Subject: Remote-controlled hand for fair stands and teaching labs

Hello,

We run stands at technology fairs and lend equipment to technical colleges. We'd like a five-finger robot hand that stands on a desk, turns on its base, and copies the hand of someone wearing a sensing glove a few metres away. There must be no cable between the two. Students should be able to see how the fingers are driven. We expect to take 200 sets a year.

The hand has to open, make a fist, bend each finger separately and turn through 180 degrees. It should close in under half a second and make the half turn within a second. It must carry 0.5 kg hooked over its fingers, even if only one finger takes it. Visitors will push at the fingers, and the hand should recover by itself.

The hand should be under 400 mm tall, and its base must fit a 200 x 150 mm patch of desk. Hand and glove together may weigh 1.5 kg, and the glove no more than 300 g of that. We already own 6 V, 8 A desk adapters with 5.5 x 2.1 mm plugs. The motors may draw up to 36 W together.

The glove is shared by adults with hands of different sizes, so it must go on and off quickly. It should follow a knuckle bend of 90 degrees. One charge should last three fair days of eight hours. Everything is used indoors, in dry rooms.

A small sheet-cutting workshop will build the sets. It can't carry the tooling for moulded parts, and one fitter puts each set together with hand tools.

Regards,
Demonstration equipment purchasing

# The design

**Six motors for sixteen joints**

The 36 W limit decides the number of motors. A small 6 V bus servo draws 1 A when stalled, so six of them use the whole 36 W. One per joint would need sixteen: three in each digit and the wrist. Each digit therefore gets one servo and the wrist gets the sixth; linkages move the outer joints.

The servo gives 0.6 N m at stall and 0.27 N m rated, and turns at 400 deg/s unloaded. The hard case is 0.5 kg on one finger, halfway along its middle segment. With the joints coupled, the load rises by up to 53 mm for each radian of the root, so it asks 4.9 N x 53 mm = 0.26 N m at the knuckle. The lever behind the knuckle is 13.2 mm long and the servo horn 10 mm, so the servo must hold at most about 0.26 x 10 / 13.2 = 0.20 N m. That is inside its rating.

**Motors low, rods up to the knuckles**

Five servos lying flat in the palm would cover 5 x 36 x 34 = 6,120 mm2, which is about the whole palm (76 mm wide, 82 mm at its tallest). Four go into a column under the palm instead, and only the thumb's servo stays up there. Four cases abreast would need 72 mm; set in a pinwheel they fit a 58 mm column.

Cords could lead the pull upward, but they only pull. Return springs would then take torque from the grip. Straight rods push and pull, and students can follow them by eye.

A horn square to its rod pushes with 0.6 / 0.010 = 60 N at stall, and with up to 80 N near the ends of its swing. The longest rod has 123 mm between ball centres. In 2.5 mm stainless wire it buckles at π² x 193,000 x 1.92 / 123² = 240 N. A 2 mm wire would buckle near 100 N, which is too close.

**One push curls three joints**

The root segment swings 55 degrees. An S-shaped link from a fixed cheek curls the middle segment as the root moves, and a second link from the root curls the tip. Segments are 4 mm acetal: it slides well, takes pressed bearings and holds heat-set inserts. The links are 1.5 mm aluminium on 3 mm shoulder screws.

The links pull beside the segments, so they try to tilt each joint, with about 0.7 N m at stall. A 3 x 8 x 4 mm flanged bearing can't take that alone. Under each one sits a 12 mm thrust collar, 0.05 mm clear of a milled land on the middle segment. The sheet varies by 0.15 mm, so the land is milled to a height from the outer face.

**A thumb that wraps**

The thumb's root is screwed straight to its servo's horn. The case is 18 mm wide and lies in the 19 mm space between palm plate and cover. An arched link reaches round the palm's edge from a post behind it and carries about 50 N at stall. Its offset of 21.7 mm gives 50 x 21.7 / 5.76 = 188 MPa of bending, and more on the inside of the corner, so this one link is 7075-T6. A tongue on the cover stops a pushed thumb before its linkage reaches dead centre.

**Keeping the rods' push out of the acrylic**

Four stalled rods push with up to 320 N, some 20 mm behind the palm plate. That bends it with about 6.6 N m. Over the full 76 x 4 mm section this is 33 MPa, and I estimate 60 to 95 MPa beside the openings. Acrylic would crack, so the palm plate is 6061-T6, which yields near 275 MPa.

The same push would rack the column. An aluminium rib behind the palm hooks into a thin brace on the servos' output faces and into the column's back, so the force returns to the servos by a short path.

**Turning without wobble**

The hand could stand on the wrist servo's shaft. But if that shaft had 0.05 mm of play over 10 mm, the fingertips, 295 mm higher, would move 1.5 mm, and five leads would have to pass outside. A 65 x 85 x 10 mm ball bearing carries the column instead, and the leads go through its bore. The servo's disc horn floats on its spline and only turns an acetal hub.

The controller ramps the wrist over 0.25 s, which is 7.0 / 0.25 = 28 rad/s2. With roughly 0.001 kg m2 turning, that asks 0.03 N m. The feet stand 40.7 mm out on each side and the hooked load hangs at most 39 mm from the axis, on an outer finger, so it can't tip the base at rest. A ramped swing with that load on is to be tested.

**Reading hands of any size**

Bend sensors sewn into a glove need a glove that fits. I use a padded plate strapped to the back of the hand, with a hook-and-loop tie round each finger. Each tie pulls a rod, which tips a rocker, and a second rod turns a potentiometer. The fingers' rods hang 40 mm out on their rockers, the thumb's 30 mm. The rocker's lever (16.6 mm) and the crank (16.5 mm) match, so the potentiometer turns about as far as the rocker. A tilt sensor reads the forearm's roll for the wrist. Each wearer stores an open hand and a fist.

**What the laser asks of the shapes**

At 200 sets without moulds, nearly every piece is a flat plate cut by laser:

- **Frame:** 4 mm acrylic, 3 mm on the glove. It has no threads or press fits. M2.5 screws pull on square nuts in T-slots with rounded corners; each nut bears on 8.8 mm2, so 300 N gives 34 MPa.
- **Brackets in a servo's load path:** 4 mm 6061-T6, tapped in the edge and anodised.
- **Turned pieces:** hub, collars, tubes, sleeves, spacers and the link post.

Servos, bearings, ball links, potentiometers, standoffs and screws are bought.

**Leads and power**

The controller sits on a shelf behind the base. It has a 6.3 A fuse, and each servo header has a resettable one. The finger leads hang in a 120 mm loop between two ties, which lets the wrist turn. A servo blocked for 2 s drops to rated torque, and one at 70 C switches off. The digits' five servos are also capped at 0.27 N m from the start. Uncapped, a shut finger stalled at its tip loads a small pivot bearing with an estimated 210 N against its static 180 N; capped, with 210 x 0.27 / 0.6 = 95 N. The frame, rods and links are still sized for 0.6 N m.

The glove sends its readings by radio. It has its own 7.4 V, 1 Ah pack and draws about 20 mA. The pack is charged in place.

**Assembly and service**

The base goes together first, then the wrist bearing with its turntable, then the column floor. The four servos are built as a block on their plate and brace. The palm, with its fingers, rods and roof, is lowered on as a unit. The rods are screwed to the horns from behind, and the back closes the column. Taking off the back gives access to rods and horns again.

**Check against the brief**

- **Fist, separate fingers, 180 degree turn:** met; each digit has its own servo, and the wrist turns 90 degrees each way.
- **No cable to the glove:** met, by radio; its reach of a few metres is to be tested among a fair's other transmitters.
- **Glove quick to put on, for different hands:** to be tested; it has one strap and five ties.
- **Height under 400 mm:** met; at most 339 mm with the middle finger straight up.
- **Base 200 x 150 mm:** met; 146 x 126 mm, which leaves 54 mm for the supply plug.
- **Mass 1.5 kg, glove 300 g:** met by estimate, at about 1.3 kg and 269 g; to be weighed with clamp, guards and cord. The 1,136 g that I set myself as a design figure is missed; either the set must be lightened or the figure corrected to the weighed mass.
- **0.5 kg on one finger:** met by calculation, 0.20 against 0.27 N m; to be tested.
- **Closing in 0.5 s:** met unloaded; 74 degrees of horn takes 0.19 s, or 0.19 x 0.6 / 0.27 = 0.42 s if the cap slows the servo in proportion.
- **Half turn in 1 s:** met; 0.45 + 0.25 = 0.70 s, over 180 degrees.
- **36 W, 6 V adapter:** met, with nothing to spare; six stalled servos draw 36 W. The controller's jack takes the 5.5 x 2.1 mm plug.
- **Three days on a charge:** met by estimate; 1,000 / 20 = 50 h against 24 h, if the average stays near 20 mA.
- **90 degree knuckle bend:** missed with the tie 35 mm from the knuckle, as far out as the web between the fingers keeps it on large hands. The rod hangs from its tab 13 mm above the tie's slot, and the tab turns with the finger, so the full bend lowers the rod's end by 35 + 11 + 13 = 59 mm. The rocker's 40 mm arm follows by only 48 mm. At 60 degrees the rod's end is already 35 x 0.87 + 24 x 0.5 = 42 mm down, and the rod's slant takes about 5 mm more, so the glove follows little further. A longer arm, or a tab that can lean on its tie, has to be worked out and tested on large hands.
- **Recovery after a push:** missed while the base stands loose. The hand weighs about 10.2 N, so 10.2 x 40.7 / 339 = 1.2 N at a fingertip tips it over. The foot plate must be clamped to the desk from inside the line of its feet, as a clamp on the rim wouldn't stop a fall towards it. The acrylic then has to bear both clamp and push; this and the fingers' own recovery are to be tested.
- **Drive in view, no moulds, hand tools:** met; horns and rods show through the column's open sides. Safety from pinching is missed: visitors can reach in and be pinched with up to 80 x 0.27 / 0.6 = 36 N, or 80 N by a servo that has lost its cap. Clear guards have to be worked out, with room for the leads and for the rods, which run up to 8 mm outside the column. The finger joints have to stay open, so their pinch is to be measured and the cap lowered to suit, above the 0.20 N m that the load needs and the 0.19 x 0.6 / 0.5 = 0.23 N m that closing in time needs if the cap slows the servo in proportion.
- **200 sets a year, one fitter:** not shown; the assembly of a set has to be timed, and the workshop asked whether it can turn and mill or must buy those pieces in.

These weak spots stay open. The thumb stays about 35 mm from the fingertips, so the hand wraps and gestures but can't pinch; the buyer has still to say whether that will do. No joint has a brake, so poses are lost without power and a hooked load falls; a safety cord to the column must catch it, and its anchor and length have to be worked out for the jerk. A servo that has lost its cap can overload a small pivot bearing, with the 210 N above, until it backs off; a bearing with a higher static rating, or a cap that the servo can't lose, has to be worked out before release. A wrist swing without the ramp could rock the base; the clamp must hold this too.

The model that follows has no clamp, guards or cord yet. They come next, within the desk patch and the 0.2 kg left, and they hold up the release. So does the knuckle bend that the glove misses, as the hand is worked only by the glove.

design.py (build123d, millimetres) builds the pieces and their assembly, and ends with product, the parts list, where each made piece names the folder of its shop programs. Its other words: bodies: what moves as one, the first standing still; joins: how the copies of a body hold; joints: a tree, each at 0 in the pose drawn; loops: pins that close a linkage; order: each copy with the way it comes from, and how far; show: about six seconds of the product at work; yearly: how many are made in a year; spec: the ratings, loads, sizes and flows of such a product; drives: what moves each axis; tools: tool points with their payload; harnesses: wires and cables with their ends, holds and runs, cut to length; tolerances: datums, sizes and fits that matter, by piece. Part 1 of 3:

FILE: design.py
"""Five-finger desktop robot hand on a turning base, with the sensing glove that works it by radio.

The palm faces +X, the thumb is on the +Y side. Plates are drawn flat, as they are cut.
"""
from collections import defaultdict
from math import acos, asin, atan2, cos, degrees, dist, radians, sin, sqrt

from build123d import *


# ---------------------------------------------------------------- stock and holes
T = 4  # black sheet, gauged to 0.15 either way: cast acrylic for the frame, acetal for the joints, aluminium for the palm and its brackets
THIN_T = 3  # cast acrylic of the glove's flat plates
LINK_T = 1.5  # aluminium links and servo brace
BOARD_T, BOARD_HOLE, BOARD_CORNER = 1.6, 3.2, 2
M3, M25, M2, M16 = 3, 2.5, 2, 1.6
M3_HOLE, M25_HOLE, M2_HOLE, M16_HOLE = 3.4, 2.9, 2.4, 1.8
M3_CLOSE, M2_CLOSE = 3.1, 2.2  # drilled, where the screw locates a piece
TAB_PLAY = 0.3
INSERT_HOLES = {M3: 4, M2: 3}  # for heat-set inserts in acetal, which take the pivot and link screws
EDGE_HOLE = 6  # depth of the M2 holes in a plate's edge
T_SLOTS = {M25: (2.8, 7.5, 5.3, 2.8, 3.5), M3: (3.4, 9.5, 5.8, 2.8, 4)}  # width, depth, nut slot's width and height, wall under the nut
SLOT_RELIEF = 0.4  # rounds the corners beside the nut's ledges
SQUARE_NUT = (5, 5, 1.6)  # DIN 562 M2.5: bears on 8.8 mm2 of acrylic, and is tightened to 0.15 N m

# ---------------------------------------------------------------- bought units
SERVO_HEAD, SERVO_TAIL, SERVO_W, SERVO_H = 9, 27, 18, 34
SERVO_SCREWS, SERVO_THREAD = [(x, y) for x in (11.2, 24.2) for y in (-6.6, 6.6)], 8  # M1.6, in the rear face and in the output face
SERVO_SOCKET = (5, 9)  # along the case, and above its rear face
SERVO_WINDOW, HUB_WINDOW = 12, 10
LAMP_X, LAMP_D = -4.3, 2.4  # the lens on the rear face
SPLINE_D, SPLINE_ROOT, SPLINE_TEETH, SPLINE_H = 5.9, 5.4, 25, 4  # 25T servo spline
HORN_GAP, HORN_H, HORN_ARM_T, HORN_R = 0.5, 5.5, 2.5, 10
HORN_FACE = SERVO_H + HORN_GAP + HORN_H
DISC_HORN_D, DISC_HORN_R = 20, 7
RING_BORE, RING_RACE, RING_D, RING_H = 65, 75, 85, 10  # 6813 bearing
PIVOT_D, PIVOT_H, FLANGE_D, FLANGE_H = 8, 4, 9.5, 0.9  # F693ZZ bearing
PIVOT_RACE, PIVOT_SEAT = 4.4, 7.94
TIE_W, TIE_T, TIE_HEAD = 2.5, 1, (5, 4.7, 3.6)  # cable tie
BALL_D, BALL_Z, BALL_H = 5, 4, 6  # the glove's ball links, on M2 screws
DRIVE_BALL_D, DRIVE_BALL_Z, DRIVE_BALL_H = 6, 3, 5  # those of the push rods, on M3 screws: 80 N at stall
END_L, END_GAP = 11, 5  # from the ball's centre to the shank's mouth, and to the rod's tip
SHOULDER_D, SHOULDER_L, SHOULDER_THREAD = 3, 2, 4
EYE_HOLE = 3.05
PIN_D, PIN_WALL = 1.5, 0.3  # ISO 8752 spring pin
RIB_GROMMET, PALM_GROMMET, GROMMET_BARB = (11, 9, 1.5), (9, 7, 1), 0.4  # hole, bore and lip of the snap bushings for the thumb servo's lead
FOOT_H, FOOT_SEAT = 6, 2.2
HEX_AF, STUD_L, STANDOFF_THREAD = 5.5, 8, 8
WASHER_T, SHIM_T, LOCK_T, LIFT = 0.8, 0.5, 0.45, 4  # large washer, nylon shim, lock washer, nylon spacer
M3_WASHER, M2_WASHER = 0.5, 0.3  # ISO 7089

# ---------------------------------------------------------------- base
FOOT_AF, TIER_AF = 126, 99  # the tiers leave a sound web outside the tubes' screws
RING_PINCH = 0.05  # of each ring of the wrist bearing, when its screws come up solid on the tubes and on the hub
TUBE_D, TUBE_L, TUBE_PLAY = 5, RING_H - RING_PINCH, 0.05  # four tubes stand round the outer ring and centre it
FOOT_SCREW_R, TIER_SCREW_R, DISC_SCREW_R = 57.5, (RING_D + TUBE_D) / 2 + TUBE_PLAY, 29
FOOT_SLOTS = [(44.5, 27), (51, 20), (57, 13)]  # from the centre, length
FRONT_SLOT, SLOT_W = (56, 15), 3
LONG_POST, SHORT_POST = 30, 10
LOWER_Z = FOOT_H + T + LONG_POST
MIDDLE_Z = LOWER_Z + T + SHORT_POST
UPPER_Z = MIDDLE_Z + T + RING_H
TIER_BORE, DISC_D = 77, 72
SPIGOT_D, SPIGOT_H, HUB_CHAMFER = RING_BORE - 0.02, RING_H - RING_PINCH, 0.5  # the hub fills the bearing's inner ring, and the turntable lies on its rim
CUP_D, CUP_FLOOR = 51, 2.5
BOSS_D, BOSS_H, HUB_BORE = 23, 4, 6.5
HORN_SEAT_D, HORN_SEAT_H = DISC_HORN_D + 0.05, 1  # centres the hub on the disc horn
WRIST_RAMP = 0.25  # seconds that the controller takes to bring the wrist to full speed or to rest, so that the base stays put
SHELF_END, SHELF_W = -81, 72
BOARD_X, BOARD_L, BOARD_W = -67, 32, 70
BOARD_NOTCH = (10, 26)  # the leads come up here
JACK_AT, JACK_PEG, JACK_PEG_D = (-4.3, 19), 9, 1.6  # PJ-063AH jack, 5.5 x 2.1, and its locating peg
HEADER_X, HEADER_PITCH = -1, 3.7  # servo headers
HEADERS = {name: (k - 2.5) * HEADER_PITCH for k, name in enumerate(("little", "ring", "middle", "index", "thumb", "wrist"))}
BOARD_SCREWS = [(x, y) for x in (-9, 12) for y in (-29, 29)]
BOARD_POSTS = [(BOARD_X + x, y) for x, y in BOARD_SCREWS]
SHELF_POSTS = BOARD_POSTS[2:]  # the front pair goes on down to the foot plate
LEAD_X, SHELF_LEAD_X, LEAD_HOLE = -17.5, -55, 11  # where the servo leads pass the turntable and the shelf
HUB_LEAD_X, HUB_LEAD_HOLE, HUB_LEAD_MOUTH = -19, 12, 13  # their countersunk way through the hub
TIE_POST_Y = 9.2  # a post beside each hole takes their tie
DISC_WINDOW = (-8, 21)  # rear edge and radius of the turntable's window
SHELF_WINDOW, SHELF_WINDOW_X = (11, 44, 4), -70  # under the board
LEAD_WINDOW = (11, 32)  # front edge and radius of the window in which they swing

# ---------------------------------------------------------------- column; heights from its lower edge
COLUMN_Z, COLUMN_W, COLUMN_H, COLUMN_GAP = 80, 58, 92, 50
FLOOR_Z = UPPER_Z + T + SHORT_POST
ROOF_Z = 164
RIM_POSTS = [(x, y) for x in (-15, 15) for y in (-24.5, 24.5)]  # carry the column, and are screwed through the hub's rim
FLOOR_POSTS = [(LEAD_X, TIE_POST_Y), *RIM_POSTS]
EDGE_SCREWS = (-13.5, 0, 13.5)
FLOOR_SCREWS = (-16.5, 16.5)  # at the back
EDGE_TABS, ROOF_TABS, EDGE_TAB_W = (-6.75, 6.75), (-21, 21), 5  # flush, between the screws and behind the roof
COLUMN_POSTS = [(-18.5, 74), (4.5, 44), (18, 15.5)]
KEYHOLE = (1, 77)
ROOF_HALF, ROD_X, ROD_SLOT = 38, -18, (12, 9)
ROOF_SLOTS, ROOF_SLOT_L = [(17, y) for y in (-24.5, 24.5)], 6.5
FLOOR_WINDOW = (16, 34, 5)
ROD_WAYS = (-29.5, -12, 12, 29.5)
BRACE_X = COLUMN_GAP / 2 - SERVO_H - LINK_T  # on the output faces of the four servos
BRACE_OUTLINE = [(-29.5, 23), (0, 19), (13, 19), (29.5, 50), (29.5, 76), (10, 83.5), (-10, 83.5), (-13, 68), (-29.5, 45)]

# ---------------------------------------------------------------- palm; heights from the roof
PALM_Z, PALM_HALF, PALM_FOOT = ROOF_Z + T, 38, 26
PALM_TAB, PALM_SCREWS = 14, (-15, 15)
BACK_GAP, FRONT_GAP = 25, 19
BACK_POSTS = [(-27, 36.5), (-24, 18.5), (27, 41)]
FRONT_POSTS = [(-24.5, 28.5), (28, 35)]
COVER_HOLES = [(-24.5, 38), (28, 43)]
PALM_LEAD = (-18, 37)  # the thumb servo's lead passes here
RIB_H, RIB_SCREW, RIB_TAB, RIB_TAB_L, RIB_LEAD = 66, 63, 22, 16, (-10, 41)
RIB_WINDOW, PALM_WINDOW = ((-10.5, 18), 24, 9), ((12, 24), 20, 10)  # centre, length and width
RIB_HEEL, RIB_HOOK = BRACE_X - 0.5, (-10, -2)  # the front of its tail, and the hook's lower and upper edge
RIB_TOE, RIB_TOE_L = (-16, -9), 4  # its lower and upper edge in the servo brace
COVER_TONGUE = [(11, 7.5), (15, 17)]  # stops the thumb's tip 11 deg before its link comes to dead centre
COVER_OUTLINE = [(-31, 30), (-18, 10), *COVER_TONGUE, (34, 32), (34, 43), (28.5, 49), (21, 51), (17, 62), (-11, 57), (-19, 49), (-27, 46), (-31, 42)]
BACK_OUTLINE = [(-35, 21), (-24, 10), (24, 10), (35, 21), (35, 43), (22, 56), (-12, 52), (-35, 40)]

# ---------------------------------------------------------------- fingers; in a segment x runs to the tip and y to the back
KNUCKLE_X, STEP_H, CHEEK_SCREW = -6.5, 10, -4  # behind the palm plate; its top and its screws from the knuckle
FINGER_PITCH = 20
GAP = 0.6  # between layers
LAYER = T + GAP
ROOT_L, MIDDLE_L, TIP_L = 37, 33, 23
ROD_PIN, ROOT_LUG, MIDDLE_LUG, TIP_LUG = (-2.5, 13), (34, -8.5), (-12, -1.5), (-7.5, 4)
ANCHOR, LUG_R = (15, 5), 3.5
CHEEK_HEEL = 5  # the anchor cheek bears on the palm plate up to here, and arches over it
TIP_R, TIP_DROP = 5.5, 0.5
STOP_R = 12  # the screw that keeps the tip from bending backward
S_LINK, S_BOW, C_LINK, C_BOW = 31.5, 4.2, 31, 4
KNUCKLE_BORE, SLEEVE_D, SPACER_D, BUSH_CHAMFER = 5, 4.93, 5, 0.3
SPACER_FOOT = (7, 0.5)  # squares a glove rocker on its bracket
LAND_D, LAND_DEPTH = 15, 0.2  # a middle segment's thrust lands, milled to a height from its outer face, whatever the sheet measures
THRUST_PLAY = 0.05
LAND_BAND, COLLAR_BAND = 0.03, 0.02  # either way: a land from the outer face, and a collar's thrust face from its nose
THRUST_FOOT = (12, GAP + LAND_DEPTH - THRUST_PLAY)  # takes the links' tilt, 0.7 N m at stall, off the bearing
CHEEK_R, CHEEK_HALF = 6.5, 8.5
ROD_THREAD = 10
SLEEVE_L, SPACER_L = T + 2 * GAP, LAYER + FLANGE_H - PIVOT_H
OPEN, SHUT = 114, 59  # the root's angle above +X: finger open, and its tip just short of the palm cover
FINGERS = {  # place across the palm, knuckle height, root angle as drawn, servo axis (y, height), way of its tail, rod between ball centres
    "little": (-1.5, 52, 99, (-20, 38), (0, 0, -1), 101),
    "ring": (-0.5, 65, 104, (-1.5, 29), (0, 1, 0), 123),
    "middle": (0.5, 72, 100, (1.5, 61), (0, -1, 0), 98),
    "index": (1.5, 57, 99, (20, 70), (0, 0, -1), 74),
}

# ---------------------------------------------------------------- thumb, in its own plane
THUMB_AT, THUMB_TILT = (T + FRONT_GAP / 2, 19.5, PALM_Z + 12), 12
THUMB_ROOT_L, THUMB_MIDDLE_L, THUMB_TIP_L, THUMB_TIP_LINK = 33.5, 24, 20, 22.5
THUMB_ROOT_LUG, THUMB_MIDDLE_LUG = (28.5, -5), (1, -10)
THUMB_ANCHOR, L_LINK = (-18.5, 8), 36  # behind the palm plate
L_CORNERS = [(4, 17.5), (13.5, 23.5), (28, 1.5)]
LINK_POST_FOOT = (8, LIFT)  # carries the link over the middle joint's screw: 50 N at stall
THUMB_ANGLE, THUMB_OPEN, THUMB_SHUT = 47, 94, 45  # as drawn, straight, and curled across the palm
POST_TAB, POST_TAB_W, POST_SCREW, POST_Z = 6, 6, 15, LAYER + LIFT  # on the palm plate
MOUNT_Z = T / 2 + HORN_FACE
MOUNT_SCREWS, MOUNT_HOLE = (0, 19.5), 8.5  # along the servo, and the depth of their holes

# ---------------------------------------------------------------- glove; x to the fingers, y to the thumb
GLOVE_AT, GLOVE_TURN = (170, 171, 0), 213
HAND_Z, PAD_T, DECK_POST, COVER_POST = 44.5, 4, 20, 35
DECK_Z = HAND_Z + THIN_T + DECK_POST
GLOVE_BOARD_Z = DECK_Z + THIN_T + LIFT
GLOVE_COVER_Z = GLOVE_BOARD_Z + BOARD_T + COVER_POST
HAND_EAR = 36  # carries the pack's end stops and the tie of its balance lead
HAND_SIDE = [(62, 20), (50, HAND_EAR), (22, HAND_EAR), (14, 30), (-18, 30)]
HAND_OUTLINE = [(x, -y) for x, y in reversed(HAND_SIDE)] + HAND_SIDE
DECK_POSTS = [(x, y) for x in (10, 50) for y in (-16, 16)]
DECK_BACK, DECK_SIDES, DECK_EAR = 3, (-33, 39), (31, 48)  # the ear carries the thumb's bracket
GLOVE_BOARD_AT, GLOVE_BOARD_L, GLOVE_BOARD_W = (24, 3.5), 42, 71
COVER_POSTS = [(40.5, -27.5), (40.5, 26), (18.5, 3.5)]
COVER_SLOT = (18.5, -3)
GLOVE_BOARD_SCREWS = [(7.5, -27.5), (7.5, 21.5)]
STRAP_X, STRAP_W, STRAP_Y, STRAP_T = -3.5, 20, 25.5, 1.5
WRIST_W, WRIST_R = 62, 18  # of the wearer
BATTERY, BATTERY_X = (31, 55, 15), 30
PACK_STOPS = [(27, side * (BATTERY[1] + HEX_AF + 1) / 2) for side in (-1, 1)]  # with the deck and its posts they shut the pack in
BALANCE_PLUG, BALANCE_PITCH, BALANCE_L, BALANCE_X = (9.8, 5.7, 7.8), 2.5, 9, 39  # JST XH, three poles, for checking the cells
BALANCE_SLEEVE, BALANCE_TIE = (7, 2.6), (BALANCE_X, -31.5)
CHARGE_AT, CHARGE_PEGS, CHARGE_PEG_D = (7.7, 1), (-3.15, 1.85), 1  # DC jack 3.5 x 1.35 for the 8.4 V charger, and its locating pegs
INLINE_AT = (-14, -12, HAND_Z + 25)  # JST SM pair in the pack's lead
BRACKET_H, BRACKET_SCREWS, BRACKET_HOLE = 10, (-13, -4.5), 7
ROCKER_Z = DECK_Z + THIN_T + BRACKET_H
ROCKER_TOP, ROCKER_NOSE, ROCKER_UP, ROCKER_DOWN = (2, 16.5), (40, -2), 32, -54  # the deck stops it both ways
ROCKER_INNER = (30, -2)  # the thumb's drop rod hangs here
POT_Z, POT_D, POT_FLAT, POT_BUSH, POT_SHAFT, CRANK_R = 6.5, 6, 4.5, 5, 10, 16.5
CRANK_Z, CRANK_HUB, SET_SCREW_L = 5.5, 5.5, 4  # the crank sits on the shoulder of the shaft's flat
TAB_W, TAB_DROP, LOOP_D, LOOP_W, LOOP_T = 17, 13, 22, 10, 1.2
FIST_SWING = (-30, 50)  # of a finger's drop rod on its rocker, and of the tab on the rod
SENSORS = {  # rocker pivot (x, y), its angle as drawn, side of its bearing, potentiometer x, way of its shaft, rod, drop rod, its splay
    "little": ((62, -27), 24, -1, 17, -1, 50, 40, -7),
    "ring": ((69, -9), 24, -1, 32, 1, 40, 40, -1),
    "middle": ((72, 9), 24, -1, 32, -1, 40, 40, 4),
    "index": ((67, 27), 24, -1, 17, 1, 50, 40, 9),
    "thumb": ((32, 46), -14, 1, 10, 1, 25, 30, 17),
}


# ================================================================ geometry
def polar(r, angle, origin=(0, 0)):
    return origin[0] + r * cos(radians(angle)), origin[1] + r * sin(radians(angle))


def heading(a, b):
    return degrees(atan2(b[1] - a[1], b[0] - a[0]))


def carried(point, angle, origin=(0, 0)):
    """A point of a segment that stands at origin, turned by angle."""
    return polar(dist(point, (0, 0)), heading((0, 0), point) + angle, origin)


def swing(pivot, lug, anchor, link, side):
    """The angle of a segment whose lug is tied to anchor by a link."""
    r, d = dist(lug, (0, 0)), dist(pivot, anchor)
    return heading(pivot, anchor) + side * degrees(acos((r * r + d * d - link * link) / (2 * r * d))) - heading((0, 0), lug)


def diagonal(r):
    return [polar(r, 45 + 90 * k) for k in range(4)]


def contour(*rounds):
    """A face bounded by rounds (x, y, radius) and their tangents, anticlockwise; a negative radius is hollow."""
    pairs = zip(rounds, rounds[1:] + rounds[:1])
    normals = [heading(a, b) + degrees(asin((a[2] - b[2]) / dist(a[:2], b[:2]))) - 90 for a, b in pairs]
    with BuildSketch() as face:
        with BuildLine():
            for k, (x, y, r) in enumerate(rounds):
                start, end, after = normals[k - 1], normals[k], rounds[(k + 1) % len(rounds)]
                turn = (end - start) % 360 - (360 if r < 0 else 0)
                if r:
                    ThreePointArc(*(polar(r, start + turn * f, (x, y)) for f in (0, 0.5, 1)))
                Line(polar(r, end, (x, y)), polar(after[2], end, after))
        make_face()
    return face.sketch


def t_slot(thread):
    """Room for a screw and its captive nut, running along +y from a plate's edge."""
    width, depth, nut_w, nut_h, wall = T_SLOTS[thread]
    with BuildSketch() as slot:
        Rectangle(width, depth, align=(Align.CENTER, Align.MIN))
        with Locations((0, wall + nut_h / 2)):
            Rectangle(nut_w, nut_h)
        fillet(vertices().filter_by(lambda v: v.Y > wall + nut_h / 2), SLOT_RELIEF)
        with Locations((0, wall + SLOT_RELIEF)), GridLocations(nut_w, 0, 2, 1):
            Circle(SLOT_RELIEF)
    return slot.sketch


def edge_slots(side, screws):
    """Where the floor or the roof takes the screws of the front (1) or back (-1) plate."""
    return [Location((side * COLUMN_GAP / 2, y, 0), side * 90) for y in screws]


def on_palm(y, z):
    """A place in the thumb's frame, as it lies on the palm plate and its cover."""
    return Location((*carried((y, z), THUMB_TILT, (THUMB_AT[1], THUMB_AT[2] - PALM_Z)), 0), THUMB_TILT)


def mount_screws():
    return [on_palm(-x, MOUNT_Z + T / 2) for x in MOUNT_SCREWS]


def spline():
    with BuildSketch() as teeth:
        Polygon(*(polar((SPLINE_ROOT if k % 2 else SPLINE_D) / 2, k * 180 / SPLINE_TEETH) for k in range(2 * SPLINE_TEETH)), align=None)
    return teeth.sketch


UP, DOWN, CUT = (Align.CENTER, Align.CENTER, Align.MIN), (Align.CENTER, Align.CENTER, Align.MAX), Mode.SUBTRACT


# ================================================================ base
def make_foot_plate():
    with BuildPart() as plate:
        with BuildSketch():
            RegularPolygon(FOOT_AF / 2, 8, major_radius=False, rotation=22.5)
            fillet(vertices(), 2)
            for y, length in FOOT_SLOTS:
                with Locations((0, y), (0, -y)):
                    SlotOverall(length, SLOT_W, mode=CUT)
            with Locations((FRONT_SLOT[0], 0), (-FRONT_SLOT[0], 0)):
                SlotOverall(FRONT_SLOT[1], SLOT_W, rotation=90, mode=CUT)
            with Locations(*diagonal(FOOT_SCREW_R), *diagonal(TIER_SCREW_R), *SHELF_POSTS):
                Circle(M3_HOLE / 2, mode=CUT)
            Circle(SERVO_WINDOW / 2, mode=CUT)  # the wrist servo stands here
            with Locations(*SERVO_SCREWS):
                Circle(M16_HOLE / 2, mode=CUT)
        extrude(amount=T)
    return plate.part


def make_shelf_tier():
    with BuildPart() as plate:
        with BuildSketch():
            RegularPolygon(TIER_AF / 2, 8, major_radius=False, rotation=22.5)
            Rectangle(-SHELF_END, SHELF_W, align=(Align.MAX, Align.CENTER))
            fillet(vertices(), 2)
            with Locations(((SERVO_TAIL - SERVO_HEAD) / 2, 0)):  # steadies the wrist servo
                RectangleRounded(SERVO_HEAD + SERVO_TAIL + 1, SERVO_W + 1, 2, mode=CUT)
            front, reach = LEAD_WINDOW
            add(contour((front - 5, reach - 5, 5), (0, 0, reach), (front - 5, 5 - reach, 5)), mode=CUT)
            with Locations((SHELF_WINDOW_X, 0)):
                RectangleRounded(*SHELF_WINDOW, mode=CUT)
            with Locations((SHELF_LEAD_X, 0)):
                Circle(LEAD_HOLE / 2, mode=CUT)
            with Locations((SHELF_LEAD_X, TIE_POST_Y), *diagonal(TIER_SCREW_R), *BOARD_POSTS):
                Circle(M3_HOLE / 2, mode=CUT)
        extrude(amount=T)
    return plate.part


def make_bearing_tier():
    with BuildPart() as plate:
        with BuildSketch():
            RegularPolygon(TIER_AF / 2, 8, major_radius=False, rotation=22.5)
            fillet(vertices(), 2)
            Circle(TIER_BORE / 2, mode=CUT)
            with Locations(*diagonal(TIER_SCREW_R)):
                Circle(M3_HOLE / 2, mode=CUT)
        extrude(amount=T)
    return plate.part


def make_wrist_hub():
    with BuildPart() as hub:
        Cylinder(DISC_D / 2, T, align=UP)
        Cylinder(SPIGOT_D / 2, T + SPIGOT_H, align=UP)
        chamfer(edges().sort_by(Axis.Z)[-1], HUB_CHAMFER)
        with Locations((0, 0, CUP_FLOOR)):
            Cylinder(CUP_D / 2, T + SPIGOT_H, align=UP, mode=CUT)
        Cylinder(BOSS_D / 2, BOSS_H, align=DOWN)
        with Locations((0, 0, -BOSS_H)):
            Cylinder(HORN_SEAT_D / 2, HORN_SEAT_H, align=UP, mode=CUT)
        chamfer(edges().group_by(Axis.Z)[0].sort_by(SortBy.RADIUS)[0], BUSH_CHAMFER)
        Hole(HUB_BORE / 2)
        with Locations(*diagonal(DISC_HORN_R), *diagonal(DISC_SCREW_R), *RIM_POSTS):
            Hole(M3_HOLE / 2)
        with Locations(Plane((HUB_LEAD_X, 0, 0), z_dir=(0, 0, -1))):
            CounterSinkHole(HUB_LEAD_HOLE / 2, HUB_LEAD_MOUTH / 2, counter_sink_angle=90)
    return hub.part


def make_turntable():
    with BuildPart() as plate:
        with BuildSketch():
            Circle(DISC_D / 2)
            rear, reach = DISC_WINDOW
            add(contour((rear + 5, 5 - reach, 5), (0, 0, reach), (rear + 5, reach - 5, 5)), mode=CUT)  # a driver reaches the horn's screws
            with Locations((LEAD_X, 0)):
                Circle(LEAD_HOLE / 2, mode=CUT)
            with Locations(*FLOOR_POSTS, *diagonal(DISC_SCREW_R)):
                Circle(M3_HOLE / 2, mode=CUT)
        extrude(amount=T)
    return plate.part


# ================================================================ column
def make_column_floor():
    with BuildPart() as plate:
        with BuildSketch():
            Rectangle(COLUMN_GAP, COLUMN_W)
            chamfer(vertices(), 7)
            with Locations(*((side * (COLUMN_GAP + T) / 2, tab) for side in (-1, 1) for tab in EDGE_TABS)):
                Rectangle(T, EDGE_TAB_W)
            with Locations(*edge_slots(1, EDGE_SCREWS), *edge_slots(-1, FLOOR_SCREWS)):
                add(t_slot(M25), mode=CUT)
            RectangleRounded(*FLOOR_WINDOW, mode=CUT)
            with Locations((LEAD_X, 0)):
                Circle(LEAD_HOLE / 2, mode=CUT)
            with Locations(*FLOOR_POSTS):
                Circle(M3_HOLE / 2, mode=CUT)
        extrude(amount=T)
    return plate.part


def make_column_roof():
    x, y = COLUMN_GAP / 2, COLUMN_W / 2
    with BuildPart() as plate:
        with BuildSketch():
            Polygon((x, -y + 4), (x, y - 4), (x - 7, y + 2), (-10, ROOF_HALF), (-x, ROOF_HALF), (-x, -ROOF_HALF), (-10, -ROOF_HALF), (x - 7, -y - 2), align=None)
            fillet(vertices(), 5)
            with Locations(*edge_slots(1, EDGE_SCREWS)):
                add(t_slot(M25), mode=CUT)
            with Locations(*((ROD_X, way) for way in ROD_WAYS)):
                SlotOverall(*ROD_SLOT, rotation=90, mode=CUT)
            with Locations(*((-x - T / 2, tab) for tab in ROOF_TABS), *((x + T / 2, tab) for tab in EDGE_TABS)):
                Rectangle(T, EDGE_TAB_W)
            with Locations((RIB_HEEL + RIB_TOE_L + TAB_PLAY, 0)):  # the palm's rib passes here
                Rectangle(x, T + TAB_PLAY, align=(Align.MAX, Align.CENTER), mode=CUT)
            with Locations((T / 2, 0)):
                Rectangle(T + TAB_PLAY, PALM_TAB + TAB_PLAY, mode=CUT)
            with Locations(*ROOF_SLOTS):
                SlotOverall(ROOF_SLOT_L, SLOT_W, rotation=90, mode=CUT)
            with Locations(*((T / 2, screw) for screw in PALM_SCREWS)):
                Circle(M3_HOLE / 2, mode=CUT)
        extrude(amount=T)
    return plate.part


def make_servo_plate():
    with BuildPart() as plate:
        with BuildSketch():
            RectangleRounded(COLUMN_W, COLUMN_H, 4, align=(Align.CENTER, Align.MIN))
            for *_, axis, tail, _ in FINGERS.values():
                with Locations(Location(axis, heading((0, 0), tail[1:]))):
                    Circle(SERVO_WINDOW / 2, mode=CUT)
                    with Locations(*SERVO_SCREWS):
                        Circle(M16_HOLE / 2, mode=CUT)
            with Locations(KEYHOLE):
                Circle(3, mode=CUT)
                with Locations((0, -2.5)):
                    SlotOverall(7, SLOT_W, rotation=90, mode=CUT)
            with Locations(*COLUMN_POSTS):
                Circle(M3_HOLE / 2, mode=CUT)
            with Locations(*((y, z + T / 2 - COLUMN_Z) for y in EDGE_SCREWS for z in (FLOOR_Z, ROOF_Z))):
                Circle(M25_HOLE / 2, mode=CUT)
            with Locations(*((y, z + T / 2 - COLUMN_Z) for y in EDGE_TABS for z in (FLOOR_Z, ROOF_Z))):
                Rectangle(EDGE_TAB_W + TAB_PLAY, T + TAB_PLAY, mode=CUT)
        extrude(amount=T)
    return plate.part


def make_servo_brace():  # ties the servos to the palm's rib, so that their push doesn't rack the column
    with BuildPart() as plate:
        with BuildSketch():
            Polygon(*BRACE_OUTLINE, align=None)
            fillet(vertices(), 2)
            for *_, axis, tail, _ in FINGERS.values():
                with Locations(Location(axis, heading((0, 0), tail[1:]))):
                    Circle(HUB_WINDOW / 2, mode=CUT)
                    with Locations(*SERVO_SCREWS[:2]):
                        Circle(M16_HOLE / 2, mode=CUT)
            with Locations(COLUMN_POSTS[1]):
                Circle(4, mode=CUT)
            with Locations((0, PALM_Z + sum(RIB_TOE) / 2 - COLUMN_Z)):
                Rectangle(T + 2 * TAB_PLAY, RIB_TOE[1] - RIB_TOE[0] + TAB_PLAY, mode=CUT)
        extrude(amount=LINK_T)
    return plate.part


def make_column_back():
    with BuildPart() as plate:
        with BuildSketch():
            Rectangle(COLUMN_W, COLUMN_H, align=(Align.CENTER, Align.MIN))
            for y, z in (FINGERS["little"][3], FINGERS["index"][3]):  # a driver reaches the horns
                with Locations((y * 1.5, z)):
                    SlotOverall(38, 19, mode=CUT)
            fillet(vertices().filter_by(lambda v: abs(v.X) > COLUMN_W / 2 - 0.1), 3)
            with Locations(FINGERS["ring"][3], FINGERS["middle"][3]):
                Circle(SERVO_WINDOW / 2, mode=CUT)
            with Locations(*COLUMN_POSTS):
                Circle(M3_HOLE / 2, mode=CUT)
            with Locations(*((y, FLOOR_Z + T / 2 - COLUMN_Z) for y in FLOOR_SCREWS)):
                Circle(M25_HOLE / 2, mode=CUT)
            with Locations(*((y, ROOF_Z + T / 2 - COLUMN_Z) for y in ROOF_TABS), *((y, FLOOR_Z + T / 2 - COLUMN_Z) for y in EDGE_TABS)):
                Rectangle(EDGE_TAB_W + TAB_PLAY, T + TAB_PLAY, mode=CUT)
            with Locations((0, PALM_Z + sum(RIB_HOOK) / 2 - COLUMN_Z)):
                Rectangle(T + TAB_PLAY, RIB_HOOK[1] - RIB_HOOK[0] + TAB_PLAY, mode=CUT)
        extrude(amount=T)
    return plate.part


# ================================================================ palm
def make_palm_plate():  # aluminium: four stalled fingers bend it with 6.6 N m
    steps = []
    for place, knuckle, *_ in reversed(FINGERS.values()):
        steps += [(max(-PALM_HALF, min(PALM_HALF, (place + side) * FINGER_PITCH)), knuckle + STEP_H) for side in (0.5, -0.5)]
    with BuildPart() as plate:
        with BuildSketch():
            Polygon((-PALM_FOOT, 0), (PALM_FOOT, 0), (PALM_HALF, 14), *steps, (-PALM_HALF, 23), align=None)
            fillet(vertices().filter_by(lambda v: v.Y > 1), 1.5)
            Rectangle(PALM_TAB, T, align=(Align.CENTER, Align.MAX))
            with Locations(*((y, 0) for y in PALM_SCREWS)):
                add(t_slot(M3), mode=CUT)
            for place, knuckle, *_ in FINGERS.values():
                y = place * FINGER_PITCH
                with Locations((y - FINGER_PITCH / 2, knuckle + CHEEK_HEEL)):  # notch for the anchor cheek and its link
                    Rectangle((FINGER_PITCH - SLEEVE_L + TAB_PLAY) / 2, STEP_H, align=(Align.MIN, Align.MIN), mode=CUT)
                with Locations((y - LAYER, knuckle + CHEEK_SCREW), (y + LAYER, knuckle + CHEEK_SCREW)):
                    Circle(M2_CLOSE / 2, mode=CUT)
            with Locations(*BACK_POSTS, *FRONT_POSTS):
                Circle(M3_HOLE / 2, mode=CUT)
            with Locations((0, RIB_TAB + TAB_PLAY / 2)):  # its lower edge bears on the rib's tab
                Rectangle(T + TAB_PLAY, RIB_TAB_L + TAB_PLAY, mode=CUT)
            with Locations(on_palm(POST_TAB, POST_Z)):
                Rectangle(POST_TAB_W + TAB_PLAY, T + TAB_PLAY, mode=CUT)
            with Locations((0, RIB_SCREW)):
                Circle(M2_HOLE / 2, mode=CUT)
            with Locations(on_palm(POST_SCREW, POST_Z), *mount_screws()):
                Circle(M2_CLOSE / 2, mode=CUT)
            with Locations(on_palm(-SERVO_SOCKET[0], MOUNT_Z - SERVO_SOCKET[1])):  # the thumb servo's plug
                RectangleRounded(12, 10, 2, mode=CUT)
            with Locations(PALM_WINDOW[0]):
                SlotOverall(*PALM_WINDOW[1:], rotation=90, mode=CUT)
            with Locations(PALM_LEAD):
                Circle(PALM_GROMMET[0] / 2, mode=CUT)
        extrude(amount=T)
    return plate.part


def make_palm_rib():  # leads the push of the four rods, 240 to 320 N at stall, into the servo brace and the column's back
    back, end, toe = 1 - BACK_GAP, -COLUMN_GAP / 2 - T, RIB_HEEL + RIB_TOE_L
    (low, high), (sole, instep) = RIB_HOOK, RIB_TOE
    with BuildPart() as plate:
        with BuildSketch():
            Polygon((0, 0), (0, RIB_H), (-8, RIB_H), (2 * RIB_LEAD[0], RIB_LEAD[1] + 4), (back + 3, high), (end, high), (end, low), (back, low), (back + 6, sole),
                    (toe, sole), (toe, instep), (RIB_HEEL, instep), (RIB_HEEL, 0), align=None)
            fillet(vertices().filter_by(lambda v: end < v.X < RIB_HEEL), 2)
            chamfer(vertices().filter_by(lambda v: abs(v.X - toe) < 0.1), 1)
            with Locations((T / 2, RIB_TAB)):
                Rectangle(T, RIB_TAB_L)
            with Locations(RIB_LEAD):
                Circle(RIB_GROMMET[0] / 2, mode=CUT)
            with Locations(RIB_WINDOW[0]):
                SlotOverall(*RIB_WINDOW[1:], rotation=90, mode=CUT)
        extrude(amount=T)
        with Locations(Plane((0, RIB_SCREW, T / 2), z_dir=(1, 0, 0))):
            Hole(M2 / 2, EDGE_HOLE)
    return plate.part


def make_palm_cover():
    with BuildPart() as plate:
        with BuildSketch():
            Polygon(*COVER_OUTLINE, align=None)
            fillet(vertices(), 3)
            with Locations(*FRONT_POSTS, *COVER_HOLES):
                Circle(M3_HOLE / 2, mode=CUT)
            with Locations(*mount_screws()):
                Circle(M2_HOLE / 2, mode=CUT)
        extrude(amount=T)
    return plate.part


def make_back_cover():
    with BuildPart() as plate:
        with BuildSketch():
            Polygon(*BACK_OUTLINE, align=None)
            fillet(vertices(), 3)
            with Locations(*BACK_POSTS):
                Circle(M3_HOLE / 2, mode=CUT)
        extrude(amount=T)
    return plate.part


# ================================================================ fingers
def cheek(outline, *holes):
    with BuildPart() as plate:
        with BuildSketch():
            add(outline)
            for point, d in holes:
                with Locations(point):
                    Circle(d / 2, mode=CUT)
        extrude(amount=T)
        with Locations(Plane((-KNUCKLE_X, CHEEK_SCREW, T / 2), z_dir=(1, 0, 0))):  # M2, from the palm plate
            Hole(M2 / 2, EDGE_HOLE)
    return plate.part


def make_knuckle_cheek():
    return cheek(contour((0, 0, CHEEK_R), (-KNUCKLE_X, -CHEEK_HALF, 0), (-KNUCKLE_X, CHEEK_HALF, 0)), ((0, 0), M3))


def make_anchor_cheek():
    face = -KNUCKLE_X
    arch = (face + 1, CHEEK_HEEL, -1), (face + T - 0.2, CHEEK_HEEL, -1)
    outline = contour((0, 0, CHEEK_R), (face, -CHEEK_HALF, 0), *arch, (*ANCHOR, LUG_R), (10, STEP_H - 5, 5))
    return cheek(outline, ((0, 0), M3_CLOSE), (ANCHOR, M2))


def make_finger_root():
    with BuildPart() as plate:
        with BuildSketch():  # hollow in front, where it shuts over the palm plate
            add(contour((0, 0, 5.5), (13, -3.6, -6.8), (*ROOT_LUG, LUG_R), (ROOT_L, 0, 6), (ROOT_L - 1, 4.5, 6.5), (*ROD_PIN, 4)))
            Circle(KNUCKLE_BORE / 2, mode=CUT)
            with Locations((ROOT_L, 0)):
                Circle(INSERT_HOLES[M3] / 2, mode=CUT)
            with Locations(ROOT_LUG):
                Circle(INSERT_HOLES[M2] / 2, mode=CUT)
            with Locations(ROD_PIN):
                Circle(M3_CLOSE / 2, mode=CUT)
        extrude(amount=T)
    return plate.part


def middle_segment(outline, length, lug, screw):
    with BuildPart() as plate:
        with BuildSketch():
            add(outline)
            with Locations((0, 0), (length, 0)):
                Circle(PIVOT_SEAT / 2, mode=CUT)
            with Locations(lug):
                Circle(INSERT_HOLES[screw] / 2, mode=CUT)
            with Locations((length - STOP_R, 0)):
                Circle(M2_HOLE / 2, mode=CUT)
        extrude(amount=T)
        with Locations((0, 0), (length, 0)):
            Cylinder(LAND_D / 2, LAND_DEPTH, align=UP, mode=CUT)
    return plate.part


def make_finger_middle():
    outline = contour((*MIDDLE_LUG, 4), (0, 0, 7.3), (24, -16.8, -12), (MIDDLE_L, 0, 6.5), (10, -32, 40))
    return middle_segment(outline, MIDDLE_L, MIDDLE_LUG, M2)


def tip_segment(length):
    with BuildPart() as plate:
        with BuildSketch():
            add(contour((-1, -4.5, 2.8), (length - 7, -7.3, -4), (length, -TIP_DROP, TIP_R), (*TIP_LUG, LUG_R)))
            Circle(INSERT_HOLES[M3] / 2, mode=CUT)
            with Locations(TIP_LUG):
                Circle(INSERT_HOLES[M2] / 2, mode=CUT)
            with Locations((length, -TIP_DROP)):
                Circle(PIN_D / 2, mode=CUT)
        extrude(amount=T)
    return plate.part


def make_finger_tip():
    return tip_segment(TIP_L)


def make_tip_pad():
    with BuildPart() as pad:
        Cylinder(TIP_R, T, align=UP)
        Hole(PIN_D / 2)  # pinned to the tip
    return pad.part


def link(spine, length, width, eye, far_eye=None):
    """A flat link along a spine, with an eye at each end; far_eye is the size and bore of the second, if it differs."""
    with BuildPart() as plate:
        with BuildSketch():
            SlotArc(spine, width)
            for x, (d, bore) in ((0, (eye, EYE_HOLE)), (length, far_eye or (eye, EYE_HOLE))):
                with Locations((x, 0)):
                    Circle(d / 2)
                    Circle(bore / 2, mode=CUT)
        extrude(amount=LINK_T)
    return plate.part


def make_s_link():
    with BuildLine() as spine:
        SagittaArc((0, 0), (S_LINK / 2, 0), -S_BOW)
        SagittaArc((S_LINK / 2, 0), (S_LINK, 0), S_BOW)
    return link(spine.wire(), S_LINK, 4.8, 7.5)


def make_finger_tip_link():
    with BuildLine() as spine:
        SagittaArc((0, 0), (C_LINK, 0), C_BOW)
    return link(spine.wire(), C_LINK, 4.5, 6.5)


def push_rod(finger):
    with BuildPart() as rod:  # M2.5 at both ends
        Cylinder(M25 / 2, FINGERS[finger][-1] - 2 * END_GAP, align=UP)
        chamfer(edges().filter_by(GeomType.CIRCLE), 0.25)
    return rod.part


def make_little_rod():
    return push_rod("little")


def make_ring_rod():
    return push_rod("ring")


def make_middle_rod():
    return push_rod("middle")


def make_index_rod():
    return push_rod("index")


# ================================================================ thumb
def make_thumb_root():
    with BuildPart() as plate:
        with BuildSketch():
            add(contour((0, 0, 6), (*THUMB_ROOT_LUG, LUG_R), (THUMB_ROOT_L, 0, 6)))
            Circle(M3_HOLE / 2, mode=CUT)
            with Locations((THUMB_ROOT_L, 0)):
                Circle(INSERT_HOLES[M3] / 2, mode=CUT)
            with Locations(THUMB_ROOT_LUG):
                Circle(INSERT_HOLES[M2] / 2, mode=CUT)
            with Locations((HORN_R, 0)):  # screwed to the horn
                Circle(M3_CLOSE / 2, mode=CUT)
        extrude(amount=T)
    return plate.part


def make_thumb_middle():
    outline = contour((*THUMB_MIDDLE_LUG, 5), (11.5, -10.5, -5), (THUMB_MIDDLE_L, 0, 6.5), (0, 0, 6.5))
    return middle_segment(outline, THUMB_MIDDLE_L, THUMB_MIDDLE_LUG, M3)


def make_thumb_tip():
    return tip_segment(THUMB_TIP_L)


def make_thumb_tip_link():
    with BuildLine() as spine:
        SagittaArc((0, 0), (THUMB_TIP_LINK, 0), -1)
    return link(spine.wire(), THUMB_TIP_LINK, 4.5, 6.5)


def make_thumb_link():
    with BuildLine() as spine:
        FilletPolyline((0, 0), *L_CORNERS, (L_LINK, 0), radius=5)
    return link(spine.wire(), L_LINK, 4.8, 7.5, (8.5, KNUCKLE_BORE))


def make_thumb_post():
    back = -THUMB_AT[0]
    with BuildPart() as plate:
        with BuildSketch():
            add(contour((back, 0, 0), (back, POST_SCREW + 4, 0), (back - 5, POST_SCREW, 4), (*THUMB_ANCHOR, 4)))
            with Locations((back + T / 2, POST_TAB)):
                Rectangle(T, POST_TAB_W)
            with Locations(THUMB_ANCHOR):
                Circle(M2 / 2, mode=CUT)
        extrude(amount=T)
        with Locations(Plane((back, POST_SCREW, T / 2), z_dir=(1, 0, 0))):
            Hole(M2 / 2, EDGE_HOLE)
    return plate.part


def make_thumb_mount():  # screwed to the palm plate and the cover
    with BuildPart() as plate:
        with BuildSketch():
            with Locations(((SERVO_TAIL - SERVO_HEAD) / 2, 0)):
                RectangleRounded(SERVO_HEAD + SERVO_TAIL + 2, FRONT_GAP, 1.5)
            add(contour((0, 0, 3.5), (LAMP_X, 0, LAMP_D)), mode=CUT)  # the servo's lamp shows here
            with Locations(*SERVO_SCREWS):
                Circle(M16_HOLE / 2, mode=CUT)
        extrude(amount=T)
        with Locations(*(Plane((x, side * FRONT_GAP / 2, T / 2), z_dir=(0, side, 0)) for x in MOUNT_SCREWS for side in (-1, 1))):
            Hole(M2 / 2, MOUNT_HOLE)
    return plate.part


def bush(d, length, foot=None):
    with BuildPart() as tube:
        Cylinder(d / 2, length, align=UP)
        chamfer(edges().filter_by(GeomType.CIRCLE).sort_by(Axis.Z)[-1], BUSH_CHAMFER)
        if foot:
            Cylinder(foot[0] / 2, foot[1], align=UP)
        Hole(M3_CLOSE / 2)
    return tube.part


def make_knuckle_sleeve():
    return bush(SLEEVE_D, SLEEVE_L)


def make_pivot_spacer():
    return bush(SPACER_D, SPACER_L, SPACER_FOOT)


def make_thrust_collar():
    return bush(SPACER_D, SPACER_L, THRUST_FOOT)


def make_tier_tube():
    return bush(TUBE_D, TUBE_L)


def make_link_post():
    return bush(SLEEVE_D, LIFT + SHOULDER_L, LINK_POST_FOOT)


def make_controller_board():
    with BuildPart() as board:
        with BuildSketch():
            Rectangle(BOARD_L, BOARD_W)
            with Locations((BOARD_L / 2, 0)):
                Rectangle(*BOARD_NOTCH, align=(Align.MAX, Align.CENTER), mode=CUT)
            fillet(vertices(), BOARD_CORNER)
            with Locations(*BOARD_SCREWS):
                Circle(BOARD_HOLE / 2, mode=CUT)
            with Locations((JACK_AT[0] - JACK_PEG, JACK_AT[1])):
                Circle(JACK_PEG_D / 2, mode=CUT)
        extrude(amount=BOARD_T)
    return board.part


# ================================================================ glove
def make_hand_plate():
    with BuildPart() as plate:
        with BuildSketch():
            Polygon(*HAND_OUTLINE, align=None)
            fillet(vertices(), 5)
            with Locations((STRAP_X, STRAP_Y), (STRAP_X, -STRAP_Y)):
                SlotOverall(STRAP_W + SLOT_W, SLOT_W, mode=CUT)
            with Locations(*DECK_POSTS, *PACK_STOPS):
                Circle(M3_HOLE / 2, mode=CUT)
            with Locations(BALANCE_TIE), GridLocations(BALANCE_SLEEVE[0] + M3_HOLE, 0, 2, 1):
                Circle(M3_HOLE / 2, mode=CUT)
        extrude(amount=THIN_T)
    return plate.part


def make_hand_pad():
    with BuildPart() as pad:
        with BuildSketch():
            with Locations((20, 0)):
                RectangleRounded(76, 44, 6)
            with Locations(*DECK_POSTS):  # room for the screw heads
                Circle(3.5, mode=CUT)
        extrude(amount=PAD_T)
    return pad.part


def make_glove_deck():
    front = []
    for (x, y), *_ in list(SENSORS.values())[:4]:
        front += [(x - 1, y - 6), (x - 1, y + 12)]
    with BuildPart() as plate:
        with BuildSketch():
            Polygon((DECK_EAR[0], DECK_SIDES[1]), DECK_EAR, (DECK_BACK, DECK_EAR[1]), (DECK_BACK, DECK_SIDES[0]), *front, align=None)
            fillet(vertices(), 1.2)
            for (x, y), _, side, *_ in SENSORS.values():
                with Locations(*((x + screw, y - side * LAYER) for screw in BRACKET_SCREWS)):
                    Circle(M2_HOLE / 2, mode=CUT)
            with Locations(*DECK_POSTS, *COVER_POSTS, *GLOVE_BOARD_SCREWS):
                Circle(M3_HOLE / 2, mode=CUT)
        extrude(amount=THIN_T)
    return plate.part


def make_glove_cover():
    with BuildSketch() as crescent:  # the lamps show through it
        with Locations((35, 0)):
            SlotOverall(37, 27, rotation=90)
        with Locations((25, 0)):
            Circle(13, mode=CUT)
        fillet(vertices().filter_by(lambda v: v.X < 26), 2.5)
    with BuildPart() as plate:
        with BuildSketch():
            add(contour((19, -22, 6), (39, -24, 8.5), (51, -21, 6), (64, -14, -6), (53, 0, 11), (64, 14, -6), (51, 21, 6), (39, 24, 8.5), (19, 22, 6)))
            add(crescent.sketch, mode=CUT)
            with Locations(COVER_SLOT):
                SlotOverall(5, SLOT_W, mode=CUT)
            with Locations(*COVER_POSTS):
                Circle(M3_HOLE / 2, mode=CUT)
        extrude(amount=THIN_T)
    return plate.part


def make_rocker_bracket():
    with BuildPart() as plate:
        with BuildSketch():
            add(contour((-16.5, -BRACKET_H, 0), (-1, -BRACKET_H, 0), (0, 0, 5), (-13.5, -3, 3)))
            Circle(INSERT_HOLES[M3] / 2, mode=CUT)
        extrude(amount=T)
        with Locations(*(Plane((x, -BRACKET_H, T / 2), z_dir=(0, -1, 0)) for x in BRACKET_SCREWS)):  # M2, from under the deck
            Hole(M2 / 2, BRACKET_HOLE)
    return plate.part


def make_rocker():
    with BuildPart() as plate:
        with BuildSketch():
            add(contour((-9, -4.2, 1.5), (0, 0, 6.5), (*ROCKER_NOSE, 5), (*ROCKER_TOP, 3.5)))
            Circle(PIVOT_SEAT / 2, mode=CUT)
            with Locations(ROCKER_NOSE, ROCKER_INNER, ROCKER_TOP):
                Circle(M2 / 2, mode=CUT)
        extrude(amount=T)
    return plate.part


def d_shaft(d, flat):
    with BuildSketch() as section:
        Circle(d / 2)
        with Locations((d / 2 - flat, 0)):
            Rectangle(d, d, align=(Align.MAX, Align.CENTER), mode=CUT)
    return section.sketch


def make_sensor_crank():
    with BuildPart() as plate:
        with BuildSketch():
            add(contour((0, 0, CRANK_HUB), (CRANK_R, 0, 3.2)))
            add(d_shaft(POT_D + TAB_PLAY, POT_FLAT + TAB_PLAY), mode=CUT)  # for the potentiometer's 6 mm D shaft
            with Locations((CRANK_R, 0)):
                Circle(M2 / 2, mode=CUT)
        extrude(amount=T)
        with Locations(Plane((-CRANK_HUB, 0, T / 2), z_dir=(-1, 0, 0))):  # M2 set screw on the flat
            Hole(M2 / 2, EDGE_HOLE)
    return plate.part


def make_loop_tab():
    corner = TAB_W / 2 - 2
    with BuildPart() as plate:
        with BuildSketch():
            add(contour((-corner, -TAB_DROP - 2, 2), (corner, -TAB_DROP - 2, 2), (0, -4.5, TAB_W / 2), (0, 0, 5), (0, -4.5, TAB_W / 2)))
            Circle(M2 / 2, mode=CUT)
            with Locations((0, -TAB_DROP)):
                SlotOverall(LOOP_W + SLOT_W, SLOT_W, mode=CUT)
        extrude(amount=T)
    return plate.part


def make_glove_board():
    with BuildPart() as board:
        with BuildSketch():
            with Locations(GLOVE_BOARD_AT):
                RectangleRounded(GLOVE_BOARD_L, GLOVE_BOARD_W, BOARD_CORNER)
            with Locations(*COVER_POSTS, *GLOVE_BOARD_SCREWS):
                Circle(BOARD_HOLE / 2, mode=CUT)
            with Locations(CHARGE_AT), Locations(*((x, 0) for x in CHARGE_PEGS)):
                Circle(CHARGE_PEG_D / 2, mode=CUT)
        extrude(amount=BOARD_T)
    return board.part


# ================================================================ bought parts
def make_screw(d, length):  # ISO 7045
    head, height = {M3: (5.6, 2.4), M25: (5, 2.1), M2: (4, 1.6), M16: (3.2, 1.3)}[d]
    with BuildPart() as screw:
        Cylinder(head / 2, height, align=UP)
        fillet(edges().sort_by(Axis.Z)[-1], height / 2)
        Cylinder(d / 2, length, align=DOWN)
        chamfer(edges().sort_by(Axis.Z)[0], 0.12 * d)
        with BuildSketch(Plane.XY.offset(height)):
            Rectangle(0.5 * head, 0.13 * head)
            Rectangle(0.13 * head, 0.5 * head)
        extrude(amount=-0.55 * height, mode=CUT)
    return screw.part


def make_button_screw(length):  # ISO 7380
    with BuildPart() as screw:
        Cylinder(2.85, 1.65, align=UP)
        fillet(edges().sort_by(Axis.Z)[-1], 1.3)
        Cylinder(M3 / 2, length, align=DOWN)
        chamfer(edges().sort_by(Axis.Z)[0], 0.12 * M3)
        with BuildSketch(Plane.XY.offset(1.65)):
            RegularPolygon(1, 6, major_radius=False)
        extrude(amount=-1.1, mode=CUT)
    return screw.part


def make_set_screw():  # ISO 4026
    with BuildPart() as screw:
        Cylinder(M2 / 2, SET_SCREW_L, align=DOWN)
        chamfer(edges().sort_by(Axis.Z)[0], 0.24)
        with BuildSketch():
            RegularPolygon(0.45, 6, major_radius=False)
        extrude(amount=-1.5, mode=CUT)
    return screw.part

def make_shoulder_screw():
    with BuildPart() as screw:
        Cylinder(2.25, 1.2, align=UP)
        fillet(edges().sort_by(Axis.Z)[-1], 0.5)
        Cylinder(SHOULDER_D / 2, SHOULDER_L, align=DOWN)
        Cylinder(M2 / 2, SHOULDER_L + SHOULDER_THREAD, align=DOWN)
        with BuildSketch(Plane.XY.offset(1.2)):
            RegularPolygon(0.75, 6, major_radius=False)
        extrude(amount=-1, mode=CUT)
    return screw.part


def make_hexagon(flats, length, thread, depth=None, stud=0):
    """A nut or standoff: tapped through, or to depth from each end, or with a stud below."""
    with BuildPart() as hexagon:
        with BuildSketch():
            RegularPolygon(flats / 2, 6, major_radius=False, rotation=30 if depth else 0)
        extrude(amount=length)
        with Locations((0, 0, length)):
            Cylinder(thread / 2, depth or length, align=DOWN, mode=CUT)
        if stud:
            Cylinder(thread / 2, stud, align=DOWN)
        elif depth:
            Cylinder(thread / 2, depth, align=UP, mode=CUT)
    return hexagon.part


def make_square_nut():  # DIN 562
    with BuildPart() as nut:
        Box(*SQUARE_NUT, align=UP)
        Hole(M25 / 2)
    return nut.part


def make_lock_nut():  # ISO 10511
    with BuildPart() as nut:
        add(make_hexagon(HEX_AF, 2.4, M3))
        add(make_ring(M3, 5.2, 4))
    return nut.part


def make_insert(screw):
    with BuildPart() as insert:  # without the knurl that melts into the acetal
        Cylinder(INSERT_HOLES[screw] / 2, T, align=DOWN)
        Hole(screw / 2)
    return insert.part


def make_spring_pin():
    with BuildPart() as pin:
        Cylinder(PIN_D / 2, 2 * T, align=DOWN)
        chamfer(edges().filter_by(GeomType.CIRCLE), PIN_WALL / 2)
        Hole(PIN_D / 2 - PIN_WALL)
        with Locations((0, -PIN_D / 2)):
            Box(0.18, PIN_D, 2 * T, align=DOWN, mode=CUT)
    return pin.part


def make_standoff(length):
    return make_hexagon(HEX_AF, length, M3, min(STANDOFF_THREAD, length / 2))


def make_ring(bore, d, height):
    with BuildPart() as ring:
        Cylinder(d / 2, height, align=UP)
        Hole(bore / 2)
    return ring.part


def make_wrist_bearing_ring(bore, d):  # two rings without balls or shields
    with BuildPart() as ring:
        add(make_ring(bore, d, RING_H))
        chamfer(edges().filter_by(GeomType.CIRCLE), 0.5)
    return ring.part


def make_pivot_bearing():
    with BuildPart() as ring:  # the flange's outer face is z = 0
        Cylinder(PIVOT_D / 2, PIVOT_H, align=DOWN)
        chamfer(edges().sort_by(Axis.Z)[0], 0.3)
        Cylinder(FLANGE_D / 2, FLANGE_H, align=DOWN)
        Cylinder(3.4, 0.25, align=DOWN, mode=CUT)  # the shields lie below the faces
        with Locations((0, 0, -PIVOT_H)):
            Cylinder(3.4, 0.25, align=UP, mode=CUT)
        Hole(PIVOT_RACE / 2 + 0.02)
    return ring.part


def make_rubber_foot():
    with BuildPart() as foot:
        Cone(5, 6, FOOT_H, align=DOWN)
        fillet(edges().sort_by(Axis.Z)[0], 0.8)
        with Locations((0, 0, -FOOT_SEAT)):
            Cylinder(3.4, FOOT_H, align=DOWN, mode=CUT)
        Hole(1.65)
    return foot.part


def make_grommet(hole, inside, lip, split=False):
    bore, seat, face = inside / 2, hole / 2, T / 2
    with BuildPart() as grommet:
        with BuildSketch(Plane.XZ):
            Polygon((bore, -face - lip), (seat - 0.3, -face - lip), (seat + GROMMET_BARB, -face), (seat, -face), (seat, face), (seat + lip, face),
                    (seat + lip, face + lip), (bore, face + lip), align=None)
            fillet(vertices().group_by(Axis.Y)[-1], 0.8)
        revolve(axis=Axis.Z)
        with Locations((0, 0, face)), PolarLocations(seat, 4, 45):  # slits, which let the barbs give
            Box(3, 1, T + lip, align=DOWN, mode=CUT)
        if split:  # opens to go round a lead that has its plugs on
            Box(hole, 0.3, 2 * T, align=(Align.MIN, Align.CENTER, Align.CENTER), mode=CUT)
    return grommet.part


def make_servo_case():
    with BuildPart() as case:  # the rear face is z = 0, the output points to +z
        with BuildSketch():
            with Locations(((SERVO_TAIL - SERVO_HEAD) / 2, 0)):
                RectangleRounded(SERVO_HEAD + SERVO_TAIL, SERVO_W, 1.5)
        extrude(amount=SERVO_H)
        with BuildSketch(Plane.XY.offset(4), Plane.XY.offset(SERVO_H - 10)):  # seams of the three-piece case
            with Locations(((SERVO_TAIL - SERVO_HEAD) / 2, 0)):
                Rectangle(SERVO_HEAD + SERVO_TAIL + 1, SERVO_W + 1)
                RectangleRounded(SERVO_HEAD + SERVO_TAIL - 0.5, SERVO_W - 0.5, 1.3, mode=CUT)
        extrude(amount=0.3, mode=CUT)
        with Locations((LAMP_X, 0)):
            Cylinder(LAMP_D / 2, 1, align=DOWN)
        fillet(edges().sort_by(Axis.Z)[0], 0.6)
        Cylinder(2.8, 2.5, align=DOWN)  # idler hub
        with Locations((0, 0, -0.5)):
            Cylinder(1.2, 2, align=DOWN, mode=CUT)
        with Locations(*((*p, z) for p in SERVO_SCREWS for z in (0, SERVO_H))):
            Cylinder(M16 / 2, 2 * SERVO_THREAD, mode=CUT)
        with Locations(*((SERVO_SOCKET[0], side * SERVO_W / 2, SERVO_SOCKET[1]) for side in (-1, 1))):  # JST PH sockets
            Box(8, 9.2, 4.7, mode=CUT)
        with Locations((0, 0, SERVO_H)):
            Cylinder(SPLINE_D / 2 + 0.07, 8, align=DOWN, mode=CUT)
        with Locations((0, 0, SERVO_H - 5)):
            Cylinder(6.2, 3.1, mode=CUT)
    return case.part


def make_servo_output():
    with BuildPart() as shaft:
        with BuildSketch():
            add(spline())
        extrude(amount=SPLINE_H)
        Cylinder(SPLINE_D / 2 + 0.05, 8, align=DOWN)
        with Locations((0, 0, -5)):  # the output gear, without teeth
            Cylinder(6, 3)
        with Locations((0, 0, SPLINE_H)):
            Cylinder(M3 / 2, 6, align=DOWN, mode=CUT)
    return shaft.part


def horn(face, holes, thread):
    with BuildPart() as part:
        Cylinder(4.5, HORN_H, align=UP)
        with BuildSketch(Plane.XY.offset(HORN_H)):
            add(face)
            with Locations(*holes):
                Circle(thread / 2, mode=CUT)
        extrude(amount=-HORN_ARM_T)
        with BuildSketch():
            add(spline())
        extrude(amount=SPLINE_H - HORN_GAP, mode=CUT)
        Hole(1.6)
    return part.part


def make_arm_horn():
    return horn(contour((0, 0, 4.5), (HORN_R, 0, 3.3)), [(HORN_R, 0)], M3)


def make_disc_horn():
    return horn(Circle(DISC_HORN_D / 2), diagonal(DISC_HORN_R), M3)


def make_link_ball(screw, d, centre, height):
    foot, neck = screw / 2 + 1.2, screw / 2 + 0.5
    with BuildPart() as ball:
        with BuildSketch(Plane.XZ):
            with Locations((0, centre)):
                Circle(d / 2)
            Polygon((0, 0), (foot, 0), (foot, 0.6), (neck, centre - 2.2), (neck, centre), (0, centre), align=None)
            with Locations((screw / 2 + 0.05, 0)):
                Rectangle(d, height, align=(Align.MIN, Align.MIN), mode=Mode.INTERSECT)
        revolve(axis=Axis.Z)
    return ball.part


def make_link_end(ball):
    r = ball / 2
    with BuildPart() as end:  # the ball's centre is the origin, the rod lies along +x
        Cylinder(r + 1.1, 2.4)
        with BuildSketch():
            Polygon((r + 0.5, 0), (END_L, 0), (END_L, 2.1), (5.5, 2.1), (r + 0.5, 1.1), align=None)
        revolve(axis=Axis.X)
        Sphere(r + 0.02, mode=CUT)
        with Locations(Plane.YZ.offset(END_L)):
            Cylinder(M25 / 2, END_L - END_GAP + 0.5, align=DOWN, mode=CUT)
    return end.part


def make_threaded_rod(length):
    with BuildPart() as rod:
        Cylinder(M25 / 2, length, align=DOWN)
    return rod.part


def make_potentiometer():
    with BuildPart() as pot:  # 9 mm, right-angle; the shaft points to +z from the mounting face, the board lies at -y
        with Locations((0, -POT_Z, 0)):
            Box(9.5, POT_Z + 4.85, 7, align=(Align.CENTER, Align.MIN, Align.MAX))
        Cylinder(3.5, POT_BUSH, align=UP)
        with Locations((0, 0, POT_BUSH)):
            Cylinder(POT_D / 2 + 0.02, POT_BUSH + 5, align=DOWN, mode=CUT)
    return pot.part
